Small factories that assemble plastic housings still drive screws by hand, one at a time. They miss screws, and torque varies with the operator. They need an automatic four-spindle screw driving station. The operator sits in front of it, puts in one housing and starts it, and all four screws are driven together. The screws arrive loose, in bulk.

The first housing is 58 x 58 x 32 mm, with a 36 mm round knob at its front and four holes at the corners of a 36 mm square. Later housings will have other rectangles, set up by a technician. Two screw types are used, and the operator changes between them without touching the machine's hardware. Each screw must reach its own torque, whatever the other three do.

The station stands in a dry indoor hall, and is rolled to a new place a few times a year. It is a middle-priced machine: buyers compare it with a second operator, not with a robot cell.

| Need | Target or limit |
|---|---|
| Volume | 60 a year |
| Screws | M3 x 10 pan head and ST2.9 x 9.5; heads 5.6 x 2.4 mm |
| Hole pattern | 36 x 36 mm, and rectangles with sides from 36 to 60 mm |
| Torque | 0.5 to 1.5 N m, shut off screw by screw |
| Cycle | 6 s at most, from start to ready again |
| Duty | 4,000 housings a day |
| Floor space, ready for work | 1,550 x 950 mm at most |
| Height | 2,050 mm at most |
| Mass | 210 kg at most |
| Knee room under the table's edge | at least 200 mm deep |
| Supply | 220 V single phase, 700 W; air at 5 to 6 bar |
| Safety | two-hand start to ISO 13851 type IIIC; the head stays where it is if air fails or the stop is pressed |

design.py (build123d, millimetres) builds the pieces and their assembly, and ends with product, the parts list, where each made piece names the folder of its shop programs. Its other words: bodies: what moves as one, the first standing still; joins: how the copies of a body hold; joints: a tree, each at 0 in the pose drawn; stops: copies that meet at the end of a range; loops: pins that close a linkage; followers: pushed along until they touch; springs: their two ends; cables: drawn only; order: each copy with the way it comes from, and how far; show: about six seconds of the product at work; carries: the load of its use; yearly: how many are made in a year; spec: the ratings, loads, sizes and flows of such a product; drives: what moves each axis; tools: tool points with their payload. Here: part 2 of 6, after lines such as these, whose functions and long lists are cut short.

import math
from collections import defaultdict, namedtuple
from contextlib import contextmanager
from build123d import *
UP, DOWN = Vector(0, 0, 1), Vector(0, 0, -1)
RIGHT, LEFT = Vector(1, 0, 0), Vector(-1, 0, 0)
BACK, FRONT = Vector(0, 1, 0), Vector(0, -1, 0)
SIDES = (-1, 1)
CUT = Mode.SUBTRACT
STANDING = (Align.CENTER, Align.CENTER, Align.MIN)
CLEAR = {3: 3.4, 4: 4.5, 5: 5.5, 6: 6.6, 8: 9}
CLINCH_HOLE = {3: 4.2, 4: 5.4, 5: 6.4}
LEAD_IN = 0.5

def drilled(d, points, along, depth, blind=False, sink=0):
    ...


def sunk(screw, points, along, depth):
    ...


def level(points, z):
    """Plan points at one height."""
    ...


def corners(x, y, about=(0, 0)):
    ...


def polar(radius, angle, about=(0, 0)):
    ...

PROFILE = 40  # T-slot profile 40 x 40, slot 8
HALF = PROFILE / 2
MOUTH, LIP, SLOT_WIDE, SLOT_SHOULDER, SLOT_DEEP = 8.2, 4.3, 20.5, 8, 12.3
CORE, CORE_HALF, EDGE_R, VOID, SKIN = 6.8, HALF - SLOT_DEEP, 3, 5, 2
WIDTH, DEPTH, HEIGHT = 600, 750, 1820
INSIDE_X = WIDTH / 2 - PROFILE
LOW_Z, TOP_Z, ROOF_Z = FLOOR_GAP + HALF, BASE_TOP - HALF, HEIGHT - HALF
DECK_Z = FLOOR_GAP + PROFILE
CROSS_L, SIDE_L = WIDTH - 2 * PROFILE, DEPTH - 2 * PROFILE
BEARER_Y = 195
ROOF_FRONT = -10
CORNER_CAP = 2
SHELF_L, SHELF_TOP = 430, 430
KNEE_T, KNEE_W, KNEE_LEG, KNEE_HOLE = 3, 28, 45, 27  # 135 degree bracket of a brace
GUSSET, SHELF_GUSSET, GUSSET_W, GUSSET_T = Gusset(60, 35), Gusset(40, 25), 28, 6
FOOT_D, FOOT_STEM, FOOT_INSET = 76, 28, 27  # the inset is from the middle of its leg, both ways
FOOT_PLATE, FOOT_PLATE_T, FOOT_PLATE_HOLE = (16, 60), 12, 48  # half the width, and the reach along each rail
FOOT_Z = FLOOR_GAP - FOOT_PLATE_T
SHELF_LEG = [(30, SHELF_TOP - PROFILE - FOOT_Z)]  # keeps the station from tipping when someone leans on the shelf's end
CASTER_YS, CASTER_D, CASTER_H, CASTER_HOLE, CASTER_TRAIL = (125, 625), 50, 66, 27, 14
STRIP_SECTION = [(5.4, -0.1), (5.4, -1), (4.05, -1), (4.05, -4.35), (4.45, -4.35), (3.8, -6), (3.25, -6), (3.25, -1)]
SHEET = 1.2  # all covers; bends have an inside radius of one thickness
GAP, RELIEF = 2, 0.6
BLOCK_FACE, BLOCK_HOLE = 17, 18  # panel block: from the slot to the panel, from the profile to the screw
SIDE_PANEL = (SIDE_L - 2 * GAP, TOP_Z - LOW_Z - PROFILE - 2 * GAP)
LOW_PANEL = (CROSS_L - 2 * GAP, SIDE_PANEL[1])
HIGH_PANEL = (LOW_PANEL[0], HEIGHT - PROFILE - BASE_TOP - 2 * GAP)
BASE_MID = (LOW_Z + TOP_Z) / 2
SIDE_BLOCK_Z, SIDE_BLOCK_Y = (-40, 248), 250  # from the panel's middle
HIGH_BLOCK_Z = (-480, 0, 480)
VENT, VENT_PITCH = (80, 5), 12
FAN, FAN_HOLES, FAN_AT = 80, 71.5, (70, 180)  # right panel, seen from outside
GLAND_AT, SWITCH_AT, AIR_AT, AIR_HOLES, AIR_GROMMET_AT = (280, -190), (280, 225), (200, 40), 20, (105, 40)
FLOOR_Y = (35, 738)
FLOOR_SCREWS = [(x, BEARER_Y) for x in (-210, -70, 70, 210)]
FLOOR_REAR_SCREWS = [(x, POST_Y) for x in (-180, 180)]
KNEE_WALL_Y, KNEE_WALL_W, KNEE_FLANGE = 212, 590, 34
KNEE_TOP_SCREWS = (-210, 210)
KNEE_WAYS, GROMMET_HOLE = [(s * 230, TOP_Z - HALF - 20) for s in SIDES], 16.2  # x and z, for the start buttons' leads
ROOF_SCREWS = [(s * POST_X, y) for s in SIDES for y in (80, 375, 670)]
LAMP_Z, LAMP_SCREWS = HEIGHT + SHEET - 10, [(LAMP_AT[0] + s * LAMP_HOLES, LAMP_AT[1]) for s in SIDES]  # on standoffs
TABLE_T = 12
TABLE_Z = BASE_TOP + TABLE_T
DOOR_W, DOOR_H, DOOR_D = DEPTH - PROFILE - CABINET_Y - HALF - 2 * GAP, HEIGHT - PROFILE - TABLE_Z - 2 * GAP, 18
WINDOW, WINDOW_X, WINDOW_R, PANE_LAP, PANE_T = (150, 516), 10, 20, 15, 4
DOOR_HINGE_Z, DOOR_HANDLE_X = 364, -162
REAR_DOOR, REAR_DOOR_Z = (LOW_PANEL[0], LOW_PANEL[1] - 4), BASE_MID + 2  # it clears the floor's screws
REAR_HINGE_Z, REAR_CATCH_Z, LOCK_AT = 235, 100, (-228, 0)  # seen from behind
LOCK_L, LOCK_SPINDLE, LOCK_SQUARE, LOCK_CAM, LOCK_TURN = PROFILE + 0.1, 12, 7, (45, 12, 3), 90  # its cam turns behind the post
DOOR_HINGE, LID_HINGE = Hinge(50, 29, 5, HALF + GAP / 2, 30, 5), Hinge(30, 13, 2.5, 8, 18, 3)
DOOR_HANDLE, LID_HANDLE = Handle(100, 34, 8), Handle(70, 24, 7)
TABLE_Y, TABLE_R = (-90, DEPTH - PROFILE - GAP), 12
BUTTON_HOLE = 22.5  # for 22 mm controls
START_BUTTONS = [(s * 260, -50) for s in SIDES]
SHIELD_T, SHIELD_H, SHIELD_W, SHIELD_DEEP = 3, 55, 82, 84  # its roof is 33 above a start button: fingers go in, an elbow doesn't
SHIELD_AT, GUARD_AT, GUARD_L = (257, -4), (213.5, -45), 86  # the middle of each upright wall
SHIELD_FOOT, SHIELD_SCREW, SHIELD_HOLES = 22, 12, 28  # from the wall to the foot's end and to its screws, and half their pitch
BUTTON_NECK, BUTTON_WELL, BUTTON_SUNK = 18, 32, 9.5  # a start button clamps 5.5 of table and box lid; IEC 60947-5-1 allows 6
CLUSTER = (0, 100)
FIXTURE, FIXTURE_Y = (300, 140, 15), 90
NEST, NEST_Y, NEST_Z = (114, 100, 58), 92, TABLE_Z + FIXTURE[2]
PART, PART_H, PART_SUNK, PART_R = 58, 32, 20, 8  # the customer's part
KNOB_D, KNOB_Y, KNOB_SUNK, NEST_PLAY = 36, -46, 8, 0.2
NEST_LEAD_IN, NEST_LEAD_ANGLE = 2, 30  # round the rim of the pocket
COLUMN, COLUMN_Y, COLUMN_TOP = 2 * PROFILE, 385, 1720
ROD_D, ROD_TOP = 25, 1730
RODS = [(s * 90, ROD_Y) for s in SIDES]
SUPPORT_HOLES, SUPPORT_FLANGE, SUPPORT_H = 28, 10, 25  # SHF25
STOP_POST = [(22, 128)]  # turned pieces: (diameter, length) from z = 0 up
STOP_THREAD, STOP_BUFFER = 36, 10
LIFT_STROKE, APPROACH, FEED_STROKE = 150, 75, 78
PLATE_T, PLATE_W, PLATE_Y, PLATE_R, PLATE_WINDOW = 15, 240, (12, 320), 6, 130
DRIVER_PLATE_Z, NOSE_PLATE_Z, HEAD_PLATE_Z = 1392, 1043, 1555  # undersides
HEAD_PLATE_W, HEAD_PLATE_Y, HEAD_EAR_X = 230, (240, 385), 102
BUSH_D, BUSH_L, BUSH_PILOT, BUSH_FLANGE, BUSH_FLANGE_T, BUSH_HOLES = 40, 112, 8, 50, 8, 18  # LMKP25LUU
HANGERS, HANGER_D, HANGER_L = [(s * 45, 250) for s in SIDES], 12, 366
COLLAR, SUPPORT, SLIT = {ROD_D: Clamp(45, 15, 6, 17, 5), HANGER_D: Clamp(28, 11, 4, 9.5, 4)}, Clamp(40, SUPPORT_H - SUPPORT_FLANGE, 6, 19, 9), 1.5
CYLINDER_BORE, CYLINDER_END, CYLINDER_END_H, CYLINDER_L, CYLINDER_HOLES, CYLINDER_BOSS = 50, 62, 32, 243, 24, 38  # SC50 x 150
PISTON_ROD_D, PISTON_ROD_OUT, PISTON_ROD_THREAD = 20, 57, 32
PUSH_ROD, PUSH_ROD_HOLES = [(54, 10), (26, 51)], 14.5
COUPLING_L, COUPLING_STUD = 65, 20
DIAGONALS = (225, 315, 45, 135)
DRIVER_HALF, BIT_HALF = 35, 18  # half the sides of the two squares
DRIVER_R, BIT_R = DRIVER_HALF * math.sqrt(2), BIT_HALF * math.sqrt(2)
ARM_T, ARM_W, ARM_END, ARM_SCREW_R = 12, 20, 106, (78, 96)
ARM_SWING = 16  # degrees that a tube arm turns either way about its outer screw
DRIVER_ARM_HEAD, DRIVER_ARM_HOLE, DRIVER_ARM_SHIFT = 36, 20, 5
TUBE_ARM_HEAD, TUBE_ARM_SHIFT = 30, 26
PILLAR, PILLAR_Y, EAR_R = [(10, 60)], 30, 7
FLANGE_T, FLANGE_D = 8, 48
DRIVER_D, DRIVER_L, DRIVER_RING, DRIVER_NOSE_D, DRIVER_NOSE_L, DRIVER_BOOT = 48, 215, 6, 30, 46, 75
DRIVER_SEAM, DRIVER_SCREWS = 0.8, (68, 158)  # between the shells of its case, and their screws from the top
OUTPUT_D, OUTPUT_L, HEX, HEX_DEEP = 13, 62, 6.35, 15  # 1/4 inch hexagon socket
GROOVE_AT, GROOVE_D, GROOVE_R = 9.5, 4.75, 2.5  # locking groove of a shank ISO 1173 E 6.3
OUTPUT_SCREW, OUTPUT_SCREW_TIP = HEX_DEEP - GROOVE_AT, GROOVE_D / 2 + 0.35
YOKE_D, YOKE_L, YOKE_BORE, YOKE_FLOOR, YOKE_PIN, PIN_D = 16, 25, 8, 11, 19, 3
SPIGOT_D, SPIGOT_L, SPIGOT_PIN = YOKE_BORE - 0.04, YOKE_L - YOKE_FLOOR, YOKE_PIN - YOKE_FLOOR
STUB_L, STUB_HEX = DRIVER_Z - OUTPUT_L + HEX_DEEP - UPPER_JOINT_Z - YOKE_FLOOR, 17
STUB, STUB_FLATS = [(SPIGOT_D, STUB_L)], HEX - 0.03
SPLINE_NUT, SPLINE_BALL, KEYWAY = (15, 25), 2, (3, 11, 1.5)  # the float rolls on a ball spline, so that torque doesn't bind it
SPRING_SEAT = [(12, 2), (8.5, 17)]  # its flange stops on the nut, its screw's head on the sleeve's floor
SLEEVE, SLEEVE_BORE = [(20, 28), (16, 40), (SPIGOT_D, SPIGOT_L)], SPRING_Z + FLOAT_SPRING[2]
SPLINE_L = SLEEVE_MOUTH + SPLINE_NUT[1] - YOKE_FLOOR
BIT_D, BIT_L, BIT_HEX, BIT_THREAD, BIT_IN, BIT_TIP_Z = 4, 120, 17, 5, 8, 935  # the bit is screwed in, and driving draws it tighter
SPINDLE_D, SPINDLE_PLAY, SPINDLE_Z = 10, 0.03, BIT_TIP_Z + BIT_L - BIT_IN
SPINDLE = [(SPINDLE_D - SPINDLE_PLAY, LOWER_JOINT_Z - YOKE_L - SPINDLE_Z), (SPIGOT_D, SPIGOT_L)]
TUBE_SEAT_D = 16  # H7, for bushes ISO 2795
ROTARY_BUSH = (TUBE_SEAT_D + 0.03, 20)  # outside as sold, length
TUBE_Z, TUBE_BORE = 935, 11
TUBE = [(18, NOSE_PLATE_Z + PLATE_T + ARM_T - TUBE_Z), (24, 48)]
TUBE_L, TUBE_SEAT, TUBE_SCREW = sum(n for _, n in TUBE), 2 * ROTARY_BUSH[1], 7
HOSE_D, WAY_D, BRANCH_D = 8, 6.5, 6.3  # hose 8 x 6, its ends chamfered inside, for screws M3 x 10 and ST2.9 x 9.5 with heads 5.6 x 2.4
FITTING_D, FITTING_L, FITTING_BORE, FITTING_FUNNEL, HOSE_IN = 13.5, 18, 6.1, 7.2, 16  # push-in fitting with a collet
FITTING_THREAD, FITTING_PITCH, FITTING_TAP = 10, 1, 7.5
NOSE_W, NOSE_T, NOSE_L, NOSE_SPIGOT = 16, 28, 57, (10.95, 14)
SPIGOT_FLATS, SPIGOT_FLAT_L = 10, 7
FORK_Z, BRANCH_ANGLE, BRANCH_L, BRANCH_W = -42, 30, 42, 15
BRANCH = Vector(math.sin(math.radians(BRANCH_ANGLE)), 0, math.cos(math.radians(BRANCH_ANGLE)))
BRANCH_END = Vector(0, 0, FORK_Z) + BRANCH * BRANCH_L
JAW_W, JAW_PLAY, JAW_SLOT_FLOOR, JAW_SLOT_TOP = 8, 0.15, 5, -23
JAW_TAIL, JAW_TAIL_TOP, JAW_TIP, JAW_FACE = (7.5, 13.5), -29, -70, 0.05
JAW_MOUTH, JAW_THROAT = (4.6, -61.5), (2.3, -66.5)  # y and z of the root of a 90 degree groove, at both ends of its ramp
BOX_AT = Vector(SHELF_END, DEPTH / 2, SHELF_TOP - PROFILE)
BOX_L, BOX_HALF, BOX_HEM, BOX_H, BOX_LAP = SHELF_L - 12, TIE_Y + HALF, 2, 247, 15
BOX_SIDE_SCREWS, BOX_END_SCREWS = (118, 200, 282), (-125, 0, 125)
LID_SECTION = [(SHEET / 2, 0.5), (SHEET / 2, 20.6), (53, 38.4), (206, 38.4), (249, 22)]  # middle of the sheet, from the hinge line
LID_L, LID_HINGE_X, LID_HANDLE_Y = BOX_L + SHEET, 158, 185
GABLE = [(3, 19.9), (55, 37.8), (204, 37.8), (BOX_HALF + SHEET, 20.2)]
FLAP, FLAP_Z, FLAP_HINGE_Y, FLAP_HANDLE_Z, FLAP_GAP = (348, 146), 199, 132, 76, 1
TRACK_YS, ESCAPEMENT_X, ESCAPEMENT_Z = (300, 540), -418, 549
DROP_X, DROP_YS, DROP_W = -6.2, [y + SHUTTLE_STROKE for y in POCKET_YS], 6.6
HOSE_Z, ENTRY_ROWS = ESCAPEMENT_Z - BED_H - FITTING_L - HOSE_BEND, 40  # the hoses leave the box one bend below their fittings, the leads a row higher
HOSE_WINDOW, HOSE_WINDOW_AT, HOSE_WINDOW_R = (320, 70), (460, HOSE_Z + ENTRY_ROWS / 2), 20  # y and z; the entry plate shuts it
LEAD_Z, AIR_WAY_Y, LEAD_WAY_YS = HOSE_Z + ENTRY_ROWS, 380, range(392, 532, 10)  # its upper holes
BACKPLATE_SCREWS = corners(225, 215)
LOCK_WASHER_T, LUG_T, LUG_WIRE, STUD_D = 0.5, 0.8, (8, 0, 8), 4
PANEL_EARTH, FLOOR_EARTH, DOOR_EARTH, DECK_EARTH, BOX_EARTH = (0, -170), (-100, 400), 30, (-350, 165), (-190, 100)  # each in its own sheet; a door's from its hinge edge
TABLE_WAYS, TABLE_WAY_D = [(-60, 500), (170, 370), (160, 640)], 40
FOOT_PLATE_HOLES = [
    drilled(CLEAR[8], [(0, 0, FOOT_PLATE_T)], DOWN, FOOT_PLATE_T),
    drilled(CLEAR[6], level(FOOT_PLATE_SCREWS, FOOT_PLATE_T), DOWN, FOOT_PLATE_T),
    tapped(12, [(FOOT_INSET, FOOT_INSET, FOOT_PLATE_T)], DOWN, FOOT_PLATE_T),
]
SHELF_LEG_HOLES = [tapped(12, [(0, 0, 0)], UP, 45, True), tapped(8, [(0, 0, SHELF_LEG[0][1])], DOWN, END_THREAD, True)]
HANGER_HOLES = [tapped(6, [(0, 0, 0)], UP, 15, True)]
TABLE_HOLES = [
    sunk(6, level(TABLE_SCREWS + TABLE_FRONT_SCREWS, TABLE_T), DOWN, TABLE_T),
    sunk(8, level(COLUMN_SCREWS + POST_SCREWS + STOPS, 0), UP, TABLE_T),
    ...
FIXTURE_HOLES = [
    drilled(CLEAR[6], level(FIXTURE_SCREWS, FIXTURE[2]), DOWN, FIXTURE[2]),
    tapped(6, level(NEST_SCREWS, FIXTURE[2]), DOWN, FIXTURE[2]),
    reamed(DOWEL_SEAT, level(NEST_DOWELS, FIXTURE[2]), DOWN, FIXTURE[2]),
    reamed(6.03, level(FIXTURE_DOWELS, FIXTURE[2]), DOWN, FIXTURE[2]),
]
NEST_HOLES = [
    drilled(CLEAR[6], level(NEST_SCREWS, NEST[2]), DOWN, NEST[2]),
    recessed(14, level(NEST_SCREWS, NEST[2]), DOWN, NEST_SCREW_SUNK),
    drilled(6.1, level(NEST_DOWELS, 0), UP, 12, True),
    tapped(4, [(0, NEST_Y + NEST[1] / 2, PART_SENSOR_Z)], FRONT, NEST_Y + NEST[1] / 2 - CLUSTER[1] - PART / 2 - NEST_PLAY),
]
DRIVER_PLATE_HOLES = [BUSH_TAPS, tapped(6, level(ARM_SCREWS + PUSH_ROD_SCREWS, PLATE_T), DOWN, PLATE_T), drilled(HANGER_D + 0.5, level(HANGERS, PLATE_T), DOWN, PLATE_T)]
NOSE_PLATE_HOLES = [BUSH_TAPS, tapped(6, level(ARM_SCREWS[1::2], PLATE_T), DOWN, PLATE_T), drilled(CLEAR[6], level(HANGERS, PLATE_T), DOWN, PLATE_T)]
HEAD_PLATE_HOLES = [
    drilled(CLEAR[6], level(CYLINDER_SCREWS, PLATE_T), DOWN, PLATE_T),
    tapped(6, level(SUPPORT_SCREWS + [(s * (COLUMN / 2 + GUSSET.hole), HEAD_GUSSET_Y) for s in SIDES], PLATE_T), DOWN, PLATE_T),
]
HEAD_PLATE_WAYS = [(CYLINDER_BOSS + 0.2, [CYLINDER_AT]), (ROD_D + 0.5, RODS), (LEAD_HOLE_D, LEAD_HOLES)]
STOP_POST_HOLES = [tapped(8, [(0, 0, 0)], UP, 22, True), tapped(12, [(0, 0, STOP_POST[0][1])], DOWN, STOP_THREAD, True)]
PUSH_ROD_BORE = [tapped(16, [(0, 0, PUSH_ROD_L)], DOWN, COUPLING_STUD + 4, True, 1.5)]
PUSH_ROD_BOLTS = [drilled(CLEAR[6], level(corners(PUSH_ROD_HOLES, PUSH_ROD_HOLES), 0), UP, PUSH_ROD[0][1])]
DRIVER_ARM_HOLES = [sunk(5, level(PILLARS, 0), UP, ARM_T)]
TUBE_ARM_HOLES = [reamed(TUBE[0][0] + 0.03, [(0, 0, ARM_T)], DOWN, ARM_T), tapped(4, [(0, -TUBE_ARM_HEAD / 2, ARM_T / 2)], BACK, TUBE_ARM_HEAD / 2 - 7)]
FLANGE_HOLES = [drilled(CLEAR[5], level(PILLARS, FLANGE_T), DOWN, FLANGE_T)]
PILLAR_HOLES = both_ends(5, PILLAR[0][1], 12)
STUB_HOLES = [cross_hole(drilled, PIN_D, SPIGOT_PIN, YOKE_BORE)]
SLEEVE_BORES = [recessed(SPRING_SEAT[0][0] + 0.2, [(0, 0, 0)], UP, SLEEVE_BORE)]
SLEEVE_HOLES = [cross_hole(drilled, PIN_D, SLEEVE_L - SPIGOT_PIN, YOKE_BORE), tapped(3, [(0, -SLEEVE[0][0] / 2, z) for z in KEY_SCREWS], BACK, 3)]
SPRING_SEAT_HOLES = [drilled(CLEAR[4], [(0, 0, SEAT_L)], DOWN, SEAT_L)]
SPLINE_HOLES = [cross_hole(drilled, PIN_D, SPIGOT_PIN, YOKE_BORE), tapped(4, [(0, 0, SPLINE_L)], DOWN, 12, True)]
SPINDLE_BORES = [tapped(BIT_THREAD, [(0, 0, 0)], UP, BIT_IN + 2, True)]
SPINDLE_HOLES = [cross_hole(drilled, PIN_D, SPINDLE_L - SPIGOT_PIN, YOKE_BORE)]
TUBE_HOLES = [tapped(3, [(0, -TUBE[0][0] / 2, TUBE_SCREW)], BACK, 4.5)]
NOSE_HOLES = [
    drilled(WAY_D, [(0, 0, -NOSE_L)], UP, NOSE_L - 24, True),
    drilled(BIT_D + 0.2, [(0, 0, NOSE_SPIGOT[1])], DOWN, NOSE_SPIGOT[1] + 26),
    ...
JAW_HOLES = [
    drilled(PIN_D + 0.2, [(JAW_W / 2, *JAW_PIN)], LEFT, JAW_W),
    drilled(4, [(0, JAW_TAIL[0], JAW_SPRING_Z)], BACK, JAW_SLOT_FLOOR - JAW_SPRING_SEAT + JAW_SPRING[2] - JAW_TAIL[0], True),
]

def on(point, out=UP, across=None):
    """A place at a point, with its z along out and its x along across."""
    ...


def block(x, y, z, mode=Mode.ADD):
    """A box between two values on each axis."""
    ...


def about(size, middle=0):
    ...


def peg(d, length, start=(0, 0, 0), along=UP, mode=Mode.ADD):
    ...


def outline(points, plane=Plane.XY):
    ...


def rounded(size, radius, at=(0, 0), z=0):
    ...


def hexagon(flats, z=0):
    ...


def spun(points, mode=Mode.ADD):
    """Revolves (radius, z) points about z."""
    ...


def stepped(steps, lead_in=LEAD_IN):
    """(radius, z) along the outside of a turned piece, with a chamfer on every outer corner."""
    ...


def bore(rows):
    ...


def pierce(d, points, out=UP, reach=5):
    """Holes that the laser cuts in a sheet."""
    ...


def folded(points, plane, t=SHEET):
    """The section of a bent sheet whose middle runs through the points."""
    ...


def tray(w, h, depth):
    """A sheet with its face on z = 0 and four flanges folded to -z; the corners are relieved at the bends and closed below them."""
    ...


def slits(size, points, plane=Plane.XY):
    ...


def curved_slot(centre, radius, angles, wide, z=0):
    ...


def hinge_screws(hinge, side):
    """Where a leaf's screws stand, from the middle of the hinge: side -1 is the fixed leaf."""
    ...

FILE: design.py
def make_brace_bracket():
    """Sits in a corner of 135 degrees that opens toward +z."""
    with BuildPart() as part:
        root = (0, KNEE_T / 2 / math.cos(math.radians(22.5)))
        extrude(folded([polar(KNEE_LEG, 157.5, root), root, polar(KNEE_LEG, 22.5, root)], Plane.XZ, KNEE_T), KNEE_W / 2, both=True)
        for point, out in brace_bracket_feet():
            pierce(CLEAR[6], [point], out)
    return part.part


def brace_bracket_feet():
    x, z = polar(1, 22.5)
    return [(Vector(s * x, 0, z) * KNEE_HOLE, Vector(-s * z, 0, x)) for s in SIDES]


def strip_section():
    return outline(STRIP_SECTION + [(-x, y) for x, y in STRIP_SECTION[::-1]])


def make_slot_strip(length):
    with BuildPart() as part:
        extrude(strip_section(), length, dir=UP)
    return part.part


def hammer_head(top):
    """The foot that passes the slot's mouth and locks behind its lips after a quarter turn."""
    peg(MOUTH - 0.4, LIP + top, (0, 0, -LIP))
    block(about(16), about(MOUTH - 0.4), (-LIP - 4.5, -LIP))


def make_hammer_nut(d):
    with BuildPart() as part:
        hammer_head(-2.3)
        peg(d, 10, along=DOWN, mode=CUT)
    return part.part


def make_panel_block():
    with BuildPart() as part:
        block((-10, BLOCK_FACE), about(20), (0, BLOCK_HOLE + 8))
        hammer_head(0)
        peg(5, 14, (BLOCK_FACE, 0, BLOCK_HOLE), LEFT, CUT)
    return part.part


def make_door_catch():
    with BuildPart() as part:
        block((-12, 1), about(40), (0, 25))
        block((0, HALF - SHEET), about(40), (8, 25))
        hammer_head(0)
    return part.part


def make_gusset(size):
    with BuildPart() as part:
        extrude(outline([(0, 0), (size.leg, 0), (size.leg, GUSSET_T), (GUSSET_T, size.leg), (0, size.leg)], Plane.XZ), GUSSET_W / 2, both=True)
        block((GUSSET_T, size.leg), about(GUSSET_W - 6), (GUSSET_T, size.leg), CUT)
        pierce(CLEAR[6], [(size.hole, 0, 0)], reach=GUSSET_T)
        pierce(CLEAR[6], [(0, 0, size.hole)], RIGHT, GUSSET_T)
    return part.part


def make_end_cap():
    with BuildPart() as part:
        extrude(rounded((PROFILE, PROFILE), EDGE_R), 4)
        chamfer(part.edges().group_by(Axis.Z)[-1], 1)
        peg(CORE + 0.04, 10, along=DOWN)
    return part.part


def make_corner_cap():
    with BuildPart() as part:
        peg(2 * PROFILE, CORNER_CAP, (HALF, HALF, 0), DOWN)
        block(about(PROFILE), about(PROFILE), (-CORNER_CAP, 0), Mode.INTERSECT)
        peg(CORE + 0.04, 8)
    return part.part


def make_foot_plate():
    """Under a corner of the frame: the origin lies under the leg, and x and y run along the two rails."""
    half, reach = FOOT_PLATE
    with BuildPart() as part:
        with BuildSketch() as sketch:
            Polygon((-half, -half), (reach, -half), (reach, half), (half, reach), (-half, reach), align=None)
            fillet(sketch.vertices(), 4)
        extrude(amount=FOOT_PLATE_T)
        bore(FOOT_PLATE_HOLES)
    return part.part


def make_shelf_leg():
    return turned(SHELF_LEG, SHELF_LEG_HOLES)


def make_foot():
    """z = 0 on the floor."""
    with BuildPart() as part:
        spun([(0, 0), (FOOT_D / 2, 0), (FOOT_D / 2, 8), (FOOT_D / 2 - 6, 14), (12, 24), (6, 26), (6, FOOT_Z + FOOT_STEM), (0, FOOT_Z + FOOT_STEM)])
        extrude(hexagon(18, 26), 7)
        extrude(hexagon(18, FOOT_Z), -10)
    return part.part


CASTER_AXLE = Vector(CASTER_TRAIL, 0, CASTER_D / 2 - CASTER_H)


def make_caster_fork():
    with BuildPart() as part:
        extrude(rounded((PROFILE, 2 * CASTER_HOLE + 16), 5), -3)
        peg(36, 10, along=DOWN)
        extrude(outline([(-15, -10), (18, -10), (CASTER_TRAIL + 7, CASTER_AXLE.Z - 6), (CASTER_TRAIL - 7, CASTER_AXLE.Z - 6)], Plane.XZ), 13, both=True)
        block((-20, 40), about(21), (-CASTER_H, -12), CUT)
        peg(6, 30, CASTER_AXLE + FRONT * 15, BACK)
        pierce(CLEAR[6], [(0, s * CASTER_HOLE, 0) for s in SIDES])
    return part.part


def make_caster_wheel():
    with BuildPart() as part:
        peg(CASTER_D, 20, CASTER_AXLE + FRONT * 10, BACK)
        fillet(part.edges().filter_by(GeomType.CIRCLE), 4)
        pierce(6, [CASTER_AXLE], BACK, 10)
    return part.part


# ================================================================ panels and doors (x to the right, y up, outer face on z = 0)
SIDE_PANEL_SCREWS = [(s * (SIDE_L / 2 - BLOCK_HOLE), z) for s in SIDES for z in SIDE_BLOCK_Z] + [(s * SIDE_BLOCK_Y, DECK_Z + BLOCK_HOLE - BASE_MID) for s in SIDES]
HIGH_PANEL_SCREWS = [(s * (INSIDE_X - BLOCK_HOLE), z) for s in SIDES for z in HIGH_BLOCK_Z]
PANEL_WINDOW_AT = (DEPTH / 2 - HOSE_WINDOW_AT[0], HOSE_WINDOW_AT[1] - BASE_MID)


def panel(size, screws):
    extrude(rounded(size, 2), -SHEET)
    pierce(CLEAR[5], level(screws, 0))
    pierce(STUD_D, [(*PANEL_EARTH, 0)])


def make_left_panel():
    with BuildPart() as part:
        panel(SIDE_PANEL, SIDE_PANEL_SCREWS)
        extrude(rounded(HOSE_WINDOW, HOSE_WINDOW_R, PANEL_WINDOW_AT), -SHEET, mode=CUT)
    return part.part


def make_right_panel():
    """It stays on, and carries the mains cord, main switch, fan and air unit."""
    with BuildPart() as part:
        panel(SIDE_PANEL, SIDE_PANEL_SCREWS)
        extrude(slits((FAN - 20, VENT[1]), [(FAN_AT[0], FAN_AT[1] + 8 * k) for k in range(-3, 4)]), -SHEET, mode=CUT)
        pierce(CLEAR[4], level(corners(FAN_HOLES / 2, FAN_HOLES / 2, FAN_AT), 0))
        pierce(GROMMET_HOLE, [(*GLAND_AT, 0), (*AIR_GROMMET_AT, 0)])
        pierce(BUTTON_HOLE, [(*SWITCH_AT, 0)])
        pierce(CLEAR[5], [(AIR_AT[0] + s * AIR_HOLES, AIR_AT[1], 0) for s in SIDES])
    return part.part


def make_upper_rear_panel():
    with BuildPart() as part:
        panel(HIGH_PANEL, HIGH_PANEL_SCREWS)
    return part.part


def make_floor():
    with BuildPart() as part:
        extrude(rounded((LOW_PANEL[0], FLOOR_Y[1] - FLOOR_Y[0]), 2, (0, sum(FLOOR_Y) / 2)), SHEET)
        pierce(CLEAR[5], level(FLOOR_SCREWS + FLOOR_REAR_SCREWS, 0))
        pierce(STUD_D, [(*FLOOR_EARTH, 0)])
    return part.part


def make_knee_wall():
    """y = 0 on its front face, z = 0 at mid height."""
    low, high = DECK_Z + 1.5 * SHEET - BASE_MID, TOP_Z - HALF - SHEET / 2 - BASE_MID
    with BuildPart() as part:
        extrude(folded([(-KNEE_FLANGE, low), (SHEET / 2, low), (SHEET / 2, high), (-KNEE_FLANGE, high)], Plane.YZ), KNEE_WALL_W / 2, both=True)
        pierce(CLEAR[5], [(x, y - KNEE_WALL_Y, low) for x, y in FLOOR_SCREWS] + [(x, BEARER_Y - KNEE_WALL_Y, high) for x in KNEE_TOP_SCREWS])
        pierce(7.1, [(x, 0, z) for x, z in BACKPLATE_SCREWS], BACK)
        pierce(GROMMET_HOLE, [(x, 0, z - BASE_MID) for x, z in KNEE_WAYS], BACK)
    return part.part


def make_roof_panel():
    with BuildPart() as part:
        with BuildSketch() as sketch:
            with Locations((0, (DEPTH + ROOF_FRONT) / 2)):
                Rectangle(WIDTH - 2, DEPTH - ROOF_FRONT - 2)
            fillet(sketch.vertices().group_by(Axis.Y)[0], PROFILE - 1)
            fillet(sketch.vertices().group_by(Axis.Y)[-1], EDGE_R)
        extrude(amount=SHEET)
        pierce(CLEAR[5], level(ROOF_SCREWS, 0))
        pierce(CLINCH_HOLE[3], level(LAMP_SCREWS, 0))
    return part.part


def door_leaf(w, h, hinge_z):
    """The hinges are at +x."""
    tray(w, h, DOOR_D)
    pierce(CLINCH_HOLE[DOOR_HINGE.screw], [((w + GAP) / 2 - x, s * hinge_z + y, 0) for s in SIDES for x, y in hinge_screws(DOOR_HINGE, 1)])
    pierce(STUD_D, [(w / 2 - DOOR_EARTH, 0, 0)])


def make_door():
    """Turned over, the same door serves the other side."""
    with BuildPart() as part:
        door_leaf(DOOR_W, DOOR_H, DOOR_HINGE_Z)
        extrude(rounded(WINDOW, WINDOW_R, (WINDOW_X, 0)), -SHEET, mode=CUT)
        pierce(CLEAR[4], [(DOOR_HANDLE_X, s * DOOR_HANDLE.span / 2, 0) for s in SIDES])
    return part.part


def make_rear_door():
    """Opens on the breaker and the feeder controllers, and lets the cooling air in."""
    with BuildPart() as part:
        door_leaf(*REAR_DOOR, REAR_HINGE_Z)
        extrude(slits(VENT, [(x, -190 + VENT_PITCH * k) for x in (20, 130) for k in range(8)]), -SHEET, mode=CUT)
        pierce(BUTTON_HOLE, [(*LOCK_AT, 0)])
    return part.part


def make_lock_body():
    """Two lugs on its inner end stop the cam."""
    half = LOCK_CAM[1] / 2
    with BuildPart() as part:
        spun([(0, -LOCK_L), (11, -LOCK_L), (11, 0), (14, 0), (14, 3), (12, 5), (0, 5)])
        peg(LOCK_SPINDLE + 4, 10, (0, 0, -5), mode=CUT)
        pierce(LOCK_SPINDLE + 0.06, [(0, 0, 0)], reach=LOCK_L)
        block((-6.5, -3), (-half - 2.5, -half), (-LOCK_L - LOCK_CAM[2], -LOCK_L))
        block((half, half + 2.5), (3, 6.5), (-LOCK_L - LOCK_CAM[2], -LOCK_L))
    return part.part


def make_lock_spindle():
    """A square at each end: one for the key, one for the cam."""
    with BuildPart() as part:
        peg(LOCK_SPINDLE, LOCK_L - 3, (0, 0, -LOCK_L))
        peg(LOCK_SPINDLE + 3.5, 2, (0, 0, -4.95))
        block(about(LOCK_SQUARE), about(LOCK_SQUARE), (0.5 - LOCK_L - LOCK_CAM[2], 4))
        peg(5, 12, (0, 0, -LOCK_L - LOCK_CAM[2]), mode=CUT)
    return part.part


def make_lock_cam():
    reach, wide, thick = LOCK_CAM
    with BuildPart() as part:
        extrude(slits((reach + wide / 2, wide), [(wide / 4 - reach / 2, 0)], Plane.XY.offset(-LOCK_L)), -thick)
        block(about(LOCK_SQUARE + 0.05), about(LOCK_SQUARE + 0.05), (-LOCK_L - thick, -LOCK_L), CUT)
    return part.part


def make_window():
    with BuildPart() as part:
        extrude(rounded([size + 2 * PANE_LAP for size in WINDOW], WINDOW_R), -PANE_T)
    return part.part


def hinge_leaf(hinge, side, knuckles):
    t = hinge.thick
    extrude(rounded((hinge.wide - t - 0.2, hinge.long), t / 2, (side * (hinge.wide + t + 0.2) / 2, 0)), t)
    for a, b in knuckles:
        block((0, side * 2 * t), (a, b), (0, t))
        peg(2 * t, b - a, (0, a, t), BACK)
    bore([sunk(hinge.screw, level(hinge_screws(hinge, side), t), DOWN, t)])


def make_hinge_leaf(hinge):
    """The fixed leaf, with the pin."""
    with BuildPart() as part:
        hinge_leaf(hinge, -1, [(-hinge.long / 2, -hinge.long / 4), (hinge.long / 4, hinge.long / 2)])
        peg(hinge.thick, hinge.long, (0, -hinge.long / 2, hinge.thick), BACK)
    return part.part


def make_hinge_wing(hinge):
    with BuildPart() as part:
        hinge_leaf(hinge, 1, [about(hinge.long / 2 - 0.1)])
        pierce(hinge.thick + 0.06, [(0, 0, hinge.thick)], BACK, hinge.long)
    return part.part


def make_handle(handle):
    """A bow along y."""
    half, top = handle.span / 2, handle.high - handle.d / 2
    with BuildPart() as part:
        with BuildLine(Plane.YZ):
            FilletPolyline((-half, 0), (-half, top), (half, top), (half, 0), radius=handle.d)
        with BuildSketch(Plane.XY):
            with Locations((0, -half)):
                Circle(handle.d / 2)
        sweep()
        for s in SIDES:
            peg(4, 10, (0, s * half, 0), mode=CUT)
    return part.part


def make_entry_plate():
    """Shuts the mains compartment off from the feeder box: each hose and lead is pushed through a membrane of its own."""
    ways = [(HOSE_D, HOSE_Z, [at + y for at in TRACK_YS for y in DROP_YS]), (6, LEAD_Z, [AIR_WAY_Y]), (4, LEAD_Z, LEAD_WAY_YS)]
    with BuildPart() as part:
        extrude(rounded([size + 10 for size in HOSE_WINDOW], HOSE_WINDOW_R + 5, z=1), -SHEET - 2)
        extrude(rounded([size + 12 for size in HOSE_WINDOW], HOSE_WINDOW_R + 6), -SHEET, mode=CUT)
        extrude(rounded(HOSE_WINDOW, HOSE_WINDOW_R), -SHEET)
        for d, z, ys in ways:
            pierce(d + 0.2, [(HOSE_WINDOW_AT[0] - y, z - HOSE_WINDOW_AT[1], 0) for y in ys])
    return part.part


def make_grommet(hole, wall, way):
    with BuildPart() as part:
        r, lip = hole / 2, hole / 2 + 2
        spun([(way / 2, 1.5), (lip, 1.5), (lip, 0), (r, 0), (r, -wall), (r + 0.8, -wall), (r, -wall - 2), (way / 2, -wall - 2)])
    return part.part


# ================================================================ table, fixture and guides
def make_table():
    with BuildPart() as part:
        extrude(rounded((WIDTH, TABLE_Y[1] - TABLE_Y[0]), TABLE_R, (0, sum(TABLE_Y) / 2)), TABLE_T)
        pierce(BUTTON_HOLE, level(START_BUTTONS, 0), reach=TABLE_T)
        pierce(BUTTON_WELL, level(START_BUTTONS, TABLE_T), reach=BUTTON_SUNK)
        pierce(TABLE_WAY_D, level(TABLE_WAYS, 0), reach=TABLE_T)
        bore(TABLE_HOLES)
    return part.part


def make_button_shield():
    """Back wall and roof of a start button; y = 0 in the middle of the wall, z = 0 on the table."""
    foot, roof = SHIELD_T / 2, SHIELD_H - SHIELD_T / 2
    with BuildPart() as part:
        extrude(folded([(SHIELD_FOOT, foot), (0, foot), (0, roof), (-SHIELD_DEEP, roof)], Plane.YZ, SHIELD_T), SHIELD_W / 2, both=True)
        fillet(part.edges().filter_by(Axis.Z).group_by(Axis.Y)[0], 5)
        pierce(CLEAR[5], [(s * SHIELD_HOLES, SHIELD_SCREW, 0) for s in SIDES])
    return part.part


def make_hand_guard():
    """Closes a shield toward the noses; x = 0 in the middle of its wall. Turned round, it serves the other side."""
    with BuildPart() as part:
        extrude(folded([(SHIELD_FOOT, SHIELD_T / 2), (0, SHIELD_T / 2), (0, SHIELD_H)], Plane.XZ, SHIELD_T), GUARD_L / 2, both=True)
        fillet(part.edges().filter_by(Axis.X).group_by(Axis.Z)[-1], 5)
        pierce(CLEAR[5], [(SHIELD_SCREW, s * SHIELD_HOLES, 0) for s in SIDES])
    return part.part


def make_fixture_plate():
    with BuildPart() as part:
        extrude(rounded(FIXTURE, PLATE_R, (0, FIXTURE_Y)), FIXTURE[2])
        bore(FIXTURE_HOLES)
    return part.part


def nest_pockets():
    """(outline, depth) of the seats for the part and for its knob."""
    with BuildSketch(Plane.XY.offset(NEST[2])) as knob:
        with Locations((0, CLUSTER[1] + KNOB_Y)):
            Rectangle(KNOB_D + 2, 2 * KNOB_D)
    return [(rounded((PART + 2 * NEST_PLAY,) * 2, PART_R, CLUSTER, NEST[2]), PART_SUNK), (knob.sketch, KNOB_SUNK)]


NEST_LEAD_DEEP = NEST_LEAD_IN / math.tan(math.radians(NEST_LEAD_ANGLE))


def make_nest():
    seat, knob = nest_pockets()
    with BuildPart() as part:
        extrude(rounded(NEST, 4, (0, NEST_Y)), NEST[2])
        extrude(seat[0], -seat[1], mode=CUT)
        top = part.faces().sort_by(Axis.Z)[-1]
        chamfer(top.inner_wires()[0].edges(), NEST_LEAD_IN, NEST_LEAD_DEEP, reference=top)
        extrude(knob[0], -knob[1], mode=CUT)
        bore(NEST_HOLES)
    return part.part


def make_workpiece():
    with BuildPart() as part:
        extrude(rounded((PART, PART), PART_R), PART_H)
        peg(KNOB_D, PART_H - PART_SUNK + KNOB_SUNK - 3, (0, KNOB_Y, PART_SUNK - KNOB_SUNK))
        bore([drilled(d, level(corners(BIT_HALF, BIT_HALF), PART_H), DOWN, depth, True) for d, depth in ((CLEAR[3], 3), (2.5, 12))])
    return part.part


def make_guide_rod():
    with BuildPart() as part:
        spun(stepped([(ROD_D, ROD_TOP - TABLE_Z)]))
    return part.part


def make_hanger():
    with BuildPart() as part:
        spun(stepped([(HANGER_D, HANGER_L)]))
        bore(HANGER_HOLES)
    return part.part


def clamp_seat(clamp, high):
    """Where the head of the clamping screw bears; it looks toward -y."""
    return Vector(clamp.reach, -clamp.seat, high - clamp.wide / 2)


def slit_clamp(clamp, d, high):
    seat = clamp_seat(clamp, high)
    block((0, clamp.outside), about(SLIT), (0, high), CUT)
    peg(1.75 * clamp.screw + 0.2, clamp.outside, seat, FRONT, CUT)
    peg(CLEAR[clamp.screw], clamp.seat, seat, BACK, CUT)
    peg(clamp.screw, clamp.seat + d / 2 + 4, seat, BACK, CUT)
    pierce(d, [(0, 0, 0)], reach=high)


def make_rod_support():
    """Flanged shaft support; its clamping screw is at +x."""
    with BuildPart() as part:
        with BuildSketch():
            SlotCenterToCenter(2 * SUPPORT_HOLES, 16, rotation=90)
        extrude(amount=SUPPORT_FLANGE)
        peg(SUPPORT.outside, SUPPORT_H)
        block((0, SUPPORT.reach + 6), about(2 * SUPPORT.seat), (SUPPORT_FLANGE, SUPPORT_H))
        slit_clamp(SUPPORT, ROD_D, SUPPORT_H)
        pierce(CLEAR[6], [(0, s * SUPPORT_HOLES, 0) for s in SIDES], reach=SUPPORT_H)
    return part.part


def make_collar(d):
    with BuildPart() as part:
        spun(stepped([COLLAR[d][:2]], 0.8))
        slit_clamp(COLLAR[d], d, COLLAR[d].wide)
    return part.part


def turned(steps, holes):
    with BuildPart() as part:
        spun(stepped(steps))
        bore(holes)
    return part.part


def make_stop_post():
    return turned(STOP_POST, STOP_POST_HOLES)


STOP_TOP = NOSE_PLATE_Z - APPROACH
STOP_BOLT_L = 150


def make_stop_bolt():
    """z = 0 under its buffer."""
    with BuildPart() as part:
        peg(12, STOP_BOLT_L, along=DOWN)
        extrude(hexagon(17), -7)
    return part.part


def make_stop_buffer():
    with BuildPart() as part:
        spun(stepped([(16, STOP_BUFFER)], 1))
    return part.part


# ================================================================ carriages
def carriage_plate(holes, slots=()):
    with BuildPart() as part:
        extrude(rounded((PLATE_W, PLATE_Y[1] - PLATE_Y[0]), PLATE_R, (0, sum(PLATE_Y) / 2)), PLATE_T)
        pierce(PLATE_WINDOW, [(*CLUSTER, 0)], reach=PLATE_T)
        pierce(BUSH_D, level(RODS, 0), reach=PLATE_T)  # H7, for the bushings' pilots
        for slot in slots:
            extrude(slot, PLATE_T, dir=UP, mode=CUT)
        bore(holes)
    return part.part


def make_driver_plate():
    return carriage_plate(DRIVER_PLATE_HOLES)


def swing_slots():
    """For the inner screw of each tube arm: with the arm's own slot it sets a nose to any rectangle from 36 to 70."""
    inner, outer = ARM_SCREW_R
    return [curved_slot(polar(outer, a, CLUSTER), outer - inner, about(2 * ARM_SWING, a + 180), CLEAR[6]) for a in DIAGONALS]


def make_nose_plate():
    return carriage_plate(NOSE_PLATE_HOLES, swing_slots())


def make_head_plate():
    """Carries the cylinder; its two ears pass either side of the column."""
    front, back = HEAD_PLATE_Y
    notch, root = COLUMN / 2 + 0.5, COLUMN_Y - COLUMN / 2 - 4
    half = [(HEAD_PLATE_W / 2, front), (HEAD_PLATE_W / 2, root - 12), (HEAD_EAR_X, root + 4), (HEAD_EAR_X, back), (notch, back), (notch, root)]
    with BuildPart() as part:
        with BuildSketch() as sketch:
            add(outline(half + [(-x, y) for x, y in half[::-1]]))
            fillet(sketch.vertices(), 7)
        extrude(amount=PLATE_T)
        for d, points in HEAD_PLATE_WAYS:
            pierce(d, level(points, 0), reach=PLATE_T)
        bore(HEAD_PLATE_HOLES)
    return part.part


def make_ball_bushing():
    """z = 0 where its flange lies on the plate."""
    with BuildPart() as part:
        peg(BUSH_D, BUSH_L, (0, 0, -BUSH_PILOT))
        chamfer(part.edges().filter_by(GeomType.CIRCLE), 1)
        extrude(rounded((BUSH_FLANGE, BUSH_FLANGE), 6), BUSH_FLANGE_T)
        pierce(ROD_D + 0.02, [(0, 0, 0)], reach=BUSH_L)
        pierce(CLEAR[5], level(corners(BUSH_HOLES, BUSH_HOLES), 0), reach=BUSH_FLANGE_T)
    return part.part


def cylinder_end(z):
    extrude(rounded((CYLINDER_END, CYLINDER_END), 5, z=z), CYLINDER_END_H)
    peg(13.16, 12, (CYLINDER_END / 2, 0, z + CYLINDER_END_H / 2), LEFT, CUT)  # G1/4


def make_cylinder_head():
    with BuildPart() as part:
        cylinder_end(0)
        peg(CYLINDER_BOSS, PLATE_T, along=DOWN)
        pierce(PISTON_ROD_D + 0.06, [(0, 0, 0)], reach=CYLINDER_END_H)
        pierce(6, level(corners(CYLINDER_HOLES, CYLINDER_HOLES), 0), reach=14)
    return part.part


def make_cylinder_cap():
    with BuildPart() as part:
        cylinder_end(CYLINDER_L - CYLINDER_END_H)
    return part.part


def make_cylinder_barrel():
    length = CYLINDER_L - 2 * CYLINDER_END_H
    with BuildPart() as part:
        peg(CYLINDER_BORE + 6, length, (0, 0, CYLINDER_END_H))
        with Locations(*level(corners(CYLINDER_HOLES, CYLINDER_HOLES), CYLINDER_END_H)):
            Cylinder(7, length, align=STANDING)
        peg(CYLINDER_BORE, CYLINDER_L, mode=CUT)
    return part.part


def make_piston_rod():
    top, shoulder = CYLINDER_L - CYLINDER_END_H, PISTON_ROD_THREAD - PISTON_ROD_OUT
    piston, r = CYLINDER_END_H + LIFT_STROKE, PISTON_ROD_D / 2
    with BuildPart() as part:
        spun([(0, -PISTON_ROD_OUT), (8, -PISTON_ROD_OUT), (8, shoulder), (r, shoulder), (r, piston), (CYLINDER_BORE / 2 - 0.03, piston), (CYLINDER_BORE / 2 - 0.03, top), (0, top)])
    return part.part


def make_check_valve():
    """Elbow in a G1/4 port; the tube leaves toward +x, and the pilot tube toward -y."""
    with BuildPart() as part:
        peg(13.16, 9, along=DOWN)
        extrude(hexagon(17), 6)
        peg(16, 24)
        peg(14, 22, (0, 0, 14), RIGHT)
        peg(7, 8, (0, 0, 24))
        peg(9, 18, (0, 0, 14), FRONT)
    return part.part


def make_reed_switch():
    """Clips round a rib of the barrel, whose axis is z."""
    with BuildPart() as part:
        peg(19, 24)
        block((-10, 14), (-10, 10), (0, 24), Mode.INTERSECT)
        block((0, 17), about(12), (0, 24))
        block((-10, -2.5), about(20), (0, 24), CUT)
        peg(14, 24, mode=CUT)
    return part.part


def make_floating_joint():
    with BuildPart() as part:
        spun([(0, -COUPLING_STUD), (8, -COUPLING_STUD), (8, 20), (17, 20), (19, 23), (19, 45), (14, 52), (0, 52)])
        extrude(hexagon(22), 9)
        extrude(hexagon(24, 52), COUPLING_L - 52)
        peg(16, 24, (0, 0, COUPLING_L), DOWN, CUT)
    return part.part


def make_push_rod():
    return turned(PUSH_ROD, PUSH_ROD_BORE + PUSH_ROD_BOLTS)


# ================================================================ spindles
def slotted_tail(radius, shift):
    """The tail of an arm whose head stands at that radius, with the slot that lets it move outward."""
    with BuildSketch() as sketch:
        with Locations(((ARM_END - radius) / 2, 0)):
            RectangleRounded(ARM_END - radius, ARM_W, 5)
        near, far = ARM_SCREW_R[0] - radius - shift, ARM_SCREW_R[1] - radius
        with Locations(((near + far) / 2, 0)):
            SlotCenterToCenter(far - near, CLEAR[6], mode=CUT)
    return sketch.sketch


def eared(d):
    """A disc with an ear over each pillar."""
    with BuildSketch() as sketch:
        Circle(d / 2)
        SlotCenterToCenter(2 * PILLAR_Y, 2 * EAR_R, rotation=90)
        fillet(sketch.vertices().filter_by(lambda v: abs(math.hypot(v.X, v.Y) - d / 2) < 0.01 and abs(v.Y) > EAR_R), 5)
    return sketch.sketch


def make_driver_arm():
    with BuildPart() as part:
        with BuildSketch() as sketch:
            add(eared(DRIVER_ARM_HEAD))
            add(slotted_tail(DRIVER_R, DRIVER_ARM_SHIFT))
            fillet(sketch.vertices().filter_by(lambda v: 0 < v.X < DRIVER_ARM_HEAD / 2 and abs(abs(v.Y) - ARM_W / 2) < 0.01), 4.5)
            Circle(DRIVER_ARM_HOLE / 2, mode=CUT)
        extrude(amount=ARM_T)
        bore(DRIVER_ARM_HOLES)
    return part.part


def make_tube_arm():
    with BuildPart() as part:
        with BuildSketch() as sketch:
            Circle(TUBE_ARM_HEAD / 2)
            add(slotted_tail(BIT_R, TUBE_ARM_SHIFT))
            fillet(sketch.vertices().filter_by(lambda v: 0 < v.X < TUBE_ARM_HEAD / 2 and abs(abs(v.Y) - ARM_W / 2) < 0.01), 5)
        extrude(amount=ARM_T)
        bore(TUBE_ARM_HOLES)
    return part.part


def make_driver_flange():
    with BuildPart() as part:
        extrude(eared(FLANGE_D), FLANGE_T)
        pierce(DRIVER_NOSE_D + 0.2, [(0, 0, 0)], reach=FLANGE_T)
        bore(FLANGE_HOLES)
    return part.part


def make_pillar():
    return turned(PILLAR, PILLAR_HOLES)

def make_driver_housing():
    """Two shells; z = 0 on the flange, and their screws look toward +x."""
    r, top = DRIVER_D / 2, DRIVER_RING + DRIVER_L
    with BuildPart() as part:
        with BuildSketch(Plane.XZ) as sketch:
            add(outline([(0, DRIVER_RING), (r - 1.5, DRIVER_RING), (r - 1.5, top - 125), (r, top - 105), (r, top), (0, top)]))
            fillet(sketch.vertices().group_by(Axis.Y)[-1].sort_by(Axis.X)[-1], 9)
        revolve(axis=Axis.Z)
        with BuildSketch(Plane.YZ) as seam:
            half = Plane.XZ.to_local_coords(sketch.sketch)
            add(half)
            mirror(half, Plane.YZ)
            offset(amount=-DRIVER_SEAM, mode=CUT)
        extrude(seam.sketch, DRIVER_SEAM / 2, both=True, mode=CUT)
        for angle in (-35, 35):
            way = Vector(*polar(1, angle))
            for down in DRIVER_SCREWS:
                peg(5, 4, way * r + UP * (top - down), -way, CUT)
    return part.part


def make_driver_gearcase():
    with BuildPart() as part:
        spun([(0, -DRIVER_NOSE_L), (DRIVER_NOSE_D / 2, -DRIVER_NOSE_L), (DRIVER_NOSE_D / 2, 0), (DRIVER_D / 2 - 1, 0), (DRIVER_D / 2 - 1, DRIVER_RING), (0, DRIVER_RING)])
        peg(OUTPUT_D + 0.06, DRIVER_NOSE_L, along=DOWN, mode=CUT)
        peg(20.2, 8.1, (0, 0, -20.05), mode=CUT)
    return part.part


def make_driver_output():
    with BuildPart() as part:
        peg(OUTPUT_D, OUTPUT_L - 1, (0, 0, -OUTPUT_L))
        peg(20, 8, (0, 0, -20))
        extrude(hexagon(HEX + 0.05, -OUTPUT_L), HEX_DEEP, mode=CUT)
        peg(3, OUTPUT_D, (0, 0, OUTPUT_SCREW - OUTPUT_L), FRONT, CUT)
    return part.part


def make_driver_boot():
    with BuildPart() as part:
        spun([(0, 0), (9, 0), (8, 8), (6, 12), (4.5, DRIVER_BOOT), (0, DRIVER_BOOT)])
    return part.part


def make_driver_nut():
    with BuildPart() as part:
        spun([(DRIVER_NOSE_D / 2, 0), (19, 0), (19, -28), (16.5, -36), (DRIVER_NOSE_D / 2, -36)])
        with PolarLocations(19.5, 8):
            Cylinder(2, 60, mode=CUT)
    return part.part


def make_joint_yoke():
    """The cross is at the origin; the ears carry its pins along x."""
    ear, root = 3.5, 9
    with BuildPart() as part:
        peg(YOKE_D, YOKE_L + 2 * ear, (0, 0, -2 * ear))
        with BuildSketch(Plane.YZ):
            Rectangle(2 * YOKE_D, 2 * root)
            with Locations((0, root)):
                SlotCenterToCenter(2 * root, 2 * ear, rotation=90, mode=CUT)
        extrude(amount=YOKE_D, both=True, mode=CUT)
        block(about(8.1), about(YOKE_D), (-root, root), CUT)
        peg(YOKE_BORE, YOKE_L, (0, 0, YOKE_FLOOR), mode=CUT)
        pierce(3.54, [(0, 0, 0)], RIGHT, YOKE_D)
        pierce(PIN_D, [(0, 0, YOKE_PIN)], BACK, YOKE_D)
    return part.part


def make_joint_cross():
    with BuildPart() as part:
        Box(8, 8, 7)
        for way in (RIGHT, BACK):
            peg(3.5, 15, way * -7.5, way)
    return part.part


def make_drive_stub():
    with BuildPart() as part:
        spun(stepped(STUB))
        peg(YOKE_BORE, STUB_HEX, (0, 0, STUB_L), DOWN, CUT)
        extrude(hexagon(STUB_FLATS, STUB_L), -STUB_HEX)  # 1/4 inch bit shank
        with Locations((0, 0, STUB_L - GROOVE_AT)):
            Torus(GROOVE_D / 2 + GROOVE_R, GROOVE_R, mode=CUT)
        bore(STUB_HOLES)
    return part.part


def seat_bore(d, mouth, floor):
    """Bored from the mouth, with a lead-in."""
    r, lead = d / 2, math.copysign(LEAD_IN, floor - mouth)
    spun([(0, floor), (r, floor), (r, mouth + lead), (r + LEAD_IN, mouth), (0, mouth)], CUT)


def make_sleeve():
    """Two set screws stand in the keyway of the spline's nut, at its ends."""
    with BuildPart() as part:
        spun(stepped(SLEEVE))
        seat_bore(SPLINE_NUT[0], 0, SPLINE_NUT[1])  # H7
        bore(SLEEVE_BORES + SLEEVE_HOLES)
    return part.part


def ball_rows(d, length, mode):
    for s in SIDES:
        peg(d, length, (s * YOKE_BORE / 2, 0, 0), mode=mode)


def make_spline_nut():
    outside, long = SPLINE_NUT
    with BuildPart() as part:
        spun(stepped([(outside - 0.02, long)]))
        peg(YOKE_BORE + 0.03, long, mode=CUT)
        ball_rows(SPLINE_BALL, long, Mode.ADD)
        with BuildSketch(Plane.XZ.offset(outside / 2)):
            with Locations((0, long / 2)):
                SlotOverall(KEYWAY[1] + 0.02, KEYWAY[0] + 0.02, rotation=90)
        extrude(amount=-KEYWAY[2], mode=CUT)
    return part.part


def make_spline_shaft():
    with BuildPart() as part:
        spun(stepped([(SPIGOT_D, SPLINE_L)]))
        ball_rows(SPLINE_BALL + 0.06, SPLINE_L, CUT)
        bore(SPLINE_HOLES)
    return part.part


def make_spring_seat():
    return turned(SPRING_SEAT, SPRING_SEAT_HOLES)


def make_spindle():
    return turned(SPINDLE, SPINDLE_BORES + SPINDLE_HOLES)


def make_bit():
    """PH1 bit with a slim neck; z = 0 at its point."""
    with BuildPart() as part:
        spun([(0, 0), (0.4, 0), (1.5, 2.5), (1.5, 24), (BIT_D / 2, 28), (BIT_D / 2, BIT_L), (0, BIT_L)])
        peg(BIT_THREAD, BIT_IN, (0, 0, BIT_L), DOWN)
        with PolarLocations(0, 4):
            block((0.4, 2), (0.4, 2), (0, 4), CUT)
        extrude(hexagon(HEX, BIT_L - BIT_IN), -BIT_HEX)  # for a tube spanner, once the nose is off
    return part.part


def make_guide_tube():
    with BuildPart() as part:
        spun(stepped(TUBE))
        seat_bore(TUBE_BORE, 0, TUBE_L)
        seat_bore(TUBE_SEAT_D, TUBE_L, TUBE_L - TUBE_SEAT)
        bore(TUBE_HOLES)
    return part.part


def make_rotary_bushing():
    """Pressed in on a sizing mandrel, which leaves the bore at H7."""
    with BuildPart() as part:
        spun(stepped([ROTARY_BUSH]))
        peg(SPINDLE_D, ROTARY_BUSH[1], mode=CUT)
    return part.part


def nose_profile(top=0):
    """The column with its feed branch toward +x; top leaves a stub for the spigot."""
    across = BRANCH.cross(BACK) * (BRANCH_W / 2)
    upper, lower, side = BRANCH_END + across * ((min(top, 3) - BRANCH_END.Z) / across.Z), BRANCH_END - across, NOSE_W / 2
    root = lower - BRANCH * ((lower.X - side) / BRANCH.X)
    with BuildSketch(Plane.XZ) as sketch:
        add(outline([(-side, top), (-side, -NOSE_L), (side, -NOSE_L), (side, root.Z), (lower.X, lower.Z), (upper.X, upper.Z), *[(upper.X, top)] * (top > 0)]))
        fillet(sketch.vertices().sort_by_distance((side, root.Z))[0], 8)
    return sketch.sketch


def jaw_slot(side):
    """The seat of one jaw, open at the lower end."""
    with BuildSketch(Plane.XZ.offset(-side * JAW_SLOT_FLOOR)) as sketch:
        with Locations((0, (JAW_SLOT_TOP - NOSE_L - 8) / 2)):
            RectangleRounded(JAW_W + 2 * JAW_PLAY, JAW_SLOT_TOP + NOSE_L + 8, 3.2)
    return sketch.sketch


def spigot_flat(side):
    """The tube's set screw bears on it, and so holds the nose up and points its branch."""
    with BuildSketch(Plane.XZ.offset(-side * SPIGOT_FLATS / 2)) as sketch:
        with Locations((0, TUBE_SCREW)):
            Rectangle(NOSE_W + 10, SPIGOT_FLAT_L)
    return sketch.sketch


def make_nose():
    with BuildPart() as part:
        extrude(nose_profile(), NOSE_T / 2, both=True)
        peg(*NOSE_SPIGOT)
        chamfer(part.edges().group_by(Axis.Z)[-1], LEAD_IN)
        for s in SIDES:
            extrude(jaw_slot(s), NOSE_T, dir=BACK * s, mode=CUT)
            extrude(spigot_flat(s), NOSE_T, dir=BACK * s, mode=CUT)
        bore(NOSE_HOLES)
    return part.part


def make_hose_fitting(mouth):
    """z = 0 on the face that it is screwed against; its nose seats in the drill's point, so that no step meets a screw."""
    r, thread_r, nose_r, way = FITTING_D / 2, FITTING_THREAD / 2, 4.2, FITTING_BORE / 2
    shoulder, seat, floor = 0.5 - FITTING_TAP, FITTING_L - HOSE_IN, -FITTING_TAP - 3 * FITTING_PITCH
    with BuildPart() as part:
        spun([(r, 0), (r, FITTING_L - 3), (5, FITTING_L - 3), (5, FITTING_L - 1), (6, FITTING_L - 1), (6, FITTING_L), (HOSE_D / 2, FITTING_L), (HOSE_D / 2, seat), (way, seat),
              (way, shoulder), (mouth / 2, floor - 0.6 * (nose_r - mouth / 2)), (nose_r, floor), (nose_r, shoulder), (thread_r, shoulder), (thread_r, 0)])
        extrude(hexagon(FITTING_BORE + 0.05, seat), -4, mode=CUT)  # for a 6 mm key
        extrude(hexagon(FITTING_BORE + 0.05, seat - 4), 3, dir=DOWN, taper=10, mode=CUT)
    return part.part


def jaw_profile():
    """The tail stands in the nose's slot; the shoulder meets the nose's end when the jaw is shut."""
    inner, outer = JAW_TAIL
    with BuildSketch(Plane.YZ) as sketch:
        add(outline([(JAW_FACE, -NOSE_L), (JAW_FACE, JAW_TIP), (4, JAW_TIP), (outer, -NOSE_L - 2), (outer, JAW_TAIL_TOP), (inner, JAW_TAIL_TOP), (inner, -NOSE_L)]))
        fillet(sketch.vertices().sort_by_distance((inner, -NOSE_L))[0], 2.1)
    return sketch.sketch


def vee(root, z):
    return outline([(0, root), (-root, 0), (root, 0)], Plane.XY.offset(z))


def make_jaw():
    """Two grooves face to face centre the shank; the head lies on their ramps, and wedges them apart."""
    (mouth, ramp_top), (throat, ramp_end) = JAW_MOUTH, JAW_THROAT
    with BuildPart() as part:
        extrude(jaw_profile(), JAW_W / 2, both=True)
        extrude(vee(throat, -NOSE_L), -NOSE_L - JAW_TIP, dir=DOWN, mode=CUT)
        extrude(vee(mouth, -NOSE_L), -NOSE_L - ramp_top, dir=DOWN, mode=CUT)
        with Locations(on((0, 0, ramp_top), BACK, RIGHT)):
            Cone(mouth, 0, mouth, align=STANDING, mode=CUT)
        ramp = Vector(0, throat - mouth, ramp_end - ramp_top)
        lean = math.asin(ramp.Y / ramp.Z)  # of the lines where the ramp's flanks leave the cone
        edges = [Vector(s * mouth * math.cos(lean), 0, ramp_top - mouth * math.sin(lean)) for s in SIDES]
        extrude(Face(Wire.make_polygon([Vector(0, mouth, ramp_top), *edges])), ramp.length, dir=ramp.normalized(), mode=CUT)
        bore(JAW_HOLES)
    return part.part


def make_spring(spring):
    outside, wire, fitted = spring[:3]
    with BuildPart() as part:
        peg(outside, fitted)
        peg(outside - 2 * wire, fitted, mode=CUT)
    return part.part


# ================================================================ feeder box
def gable(x):
    """The two hips on which the lids lie."""
    half = [(BOX_HALF + SHEET - s, BOX_H + z) for s, z in GABLE]
    foot = (half[0][0], BOX_H - 10)
    return outline([foot, *half, *[(-y, z) for y, z in half[-2::-1]], (-foot[0], foot[1])], Plane.YZ.offset(x))


LID_X = (BOX_L - SHEET) / 2


def make_box_shell():
    """Front, end and back wall in one."""
    side, notch = BOX_HALF + SHEET / 2, PROFILE + 1
    with BuildPart() as part:
        extrude(folded([(BOX_L, -side), (-SHEET / 2, -side), (-SHEET / 2, side), (BOX_L, side)], Plane.XY.offset(BOX_HEM)), BOX_H - FLAP_GAP / 2 - BOX_HEM, dir=UP)
        extrude(gable(0), SHEET, dir=LEFT)
        for s in SIDES:
            for xs in ((-5, notch), (SHELF_L - notch, SHELF_L)):
                block(xs, (s * (BOX_HALF - SHEET - RELIEF), s * (BOX_HALF + 5)), (0, notch), CUT)
            pierce(CLEAR[5], [(x, s * side, HALF) for x in BOX_SIDE_SCREWS], BACK)
            pierce(CLINCH_HOLE[3], [(LID_X + k * LID_HINGE_X + along, s * side, BOX_H + z) for k in SIDES for z, along in hinge_screws(LID_HINGE, -1)], BACK)
        block((-5, 5), about(FLAP[0] + 2 * FLAP_GAP), (FLAP_Z - FLAP[1] - 1.5 * FLAP_GAP, FLAP_Z + FLAP_GAP / 2), CUT)
        pierce(CLEAR[5], [(0, y, HALF) for y in BOX_END_SCREWS], RIGHT)
        pierce(CLINCH_HOLE[3], [(0, s * FLAP_HINGE_Y + along, FLAP_Z - z) for s in SIDES for z, along in hinge_screws(LID_HINGE, -1)], RIGHT)
    return part.part


def make_box_inner_wall():
    """Spot welded into the shell by its flanges."""
    side, x = BOX_HALF - SHEET / 2, BOX_L - SHEET / 2
    with BuildPart() as part:
        extrude(folded([(x - BOX_LAP, -side), (x, -side), (x, side), (x - BOX_LAP, side)], Plane.XY.offset(PROFILE + 1)), BOX_H - PROFILE - 2, dir=UP)
        with BuildSketch(Plane.YZ.offset(BOX_L)):
            add(Plane.YZ.to_local_coords(gable(0)))
            Rectangle(2 * (BOX_HALF - 2 * SHEET - RELIEF), 4 * BOX_H, mode=Mode.INTERSECT)
        extrude(amount=-SHEET)
        with BuildSketch(Plane.YZ.offset(BOX_L)):
            with Locations((HOSE_WINDOW_AT[0] - BOX_AT.Y, HOSE_WINDOW_AT[1] - BOX_AT.Z)):
                RectangleRounded(HOSE_WINDOW[0] - 16, HOSE_WINDOW[1] - 16, HOSE_WINDOW_R - 8)
        extrude(amount=-SHEET, mode=CUT)
        pierce(STUD_D, [(BOX_L, *BOX_EARTH)], RIGHT)
    return part.part


LID_TOP = LID_SECTION[2][1] + SHEET / 2


def make_lid():
    """The hinge line is the x axis."""
    with BuildPart() as part:
        extrude(folded(LID_SECTION, Plane.YZ), LID_L / 2, both=True)
        pierce(CLINCH_HOLE[3], [(s * LID_HINGE_X + along, 0, z) for s in SIDES for z, along in hinge_screws(LID_HINGE, 1)], BACK)
        pierce(CLEAR[4], [(s * LID_HANDLE.span / 2, LID_HANDLE_Y, LID_TOP) for s in SIDES])
    return part.part


def make_flap():
    """The hinge line is the x axis."""
    with BuildPart() as part:
        extrude(rounded(FLAP, 2, (0, -(FLAP[1] + FLAP_GAP) / 2)), -SHEET)
        pierce(CLINCH_HOLE[3], [(s * FLAP_HINGE_Y + along, -y, 0) for s in SIDES for y, along in hinge_screws(LID_HINGE, 1)])
        pierce(CLEAR[4], [(s * LID_HANDLE.span / 2, FLAP_HANDLE_Z - FLAP_Z, 0) for s in SIDES])
    return part.part
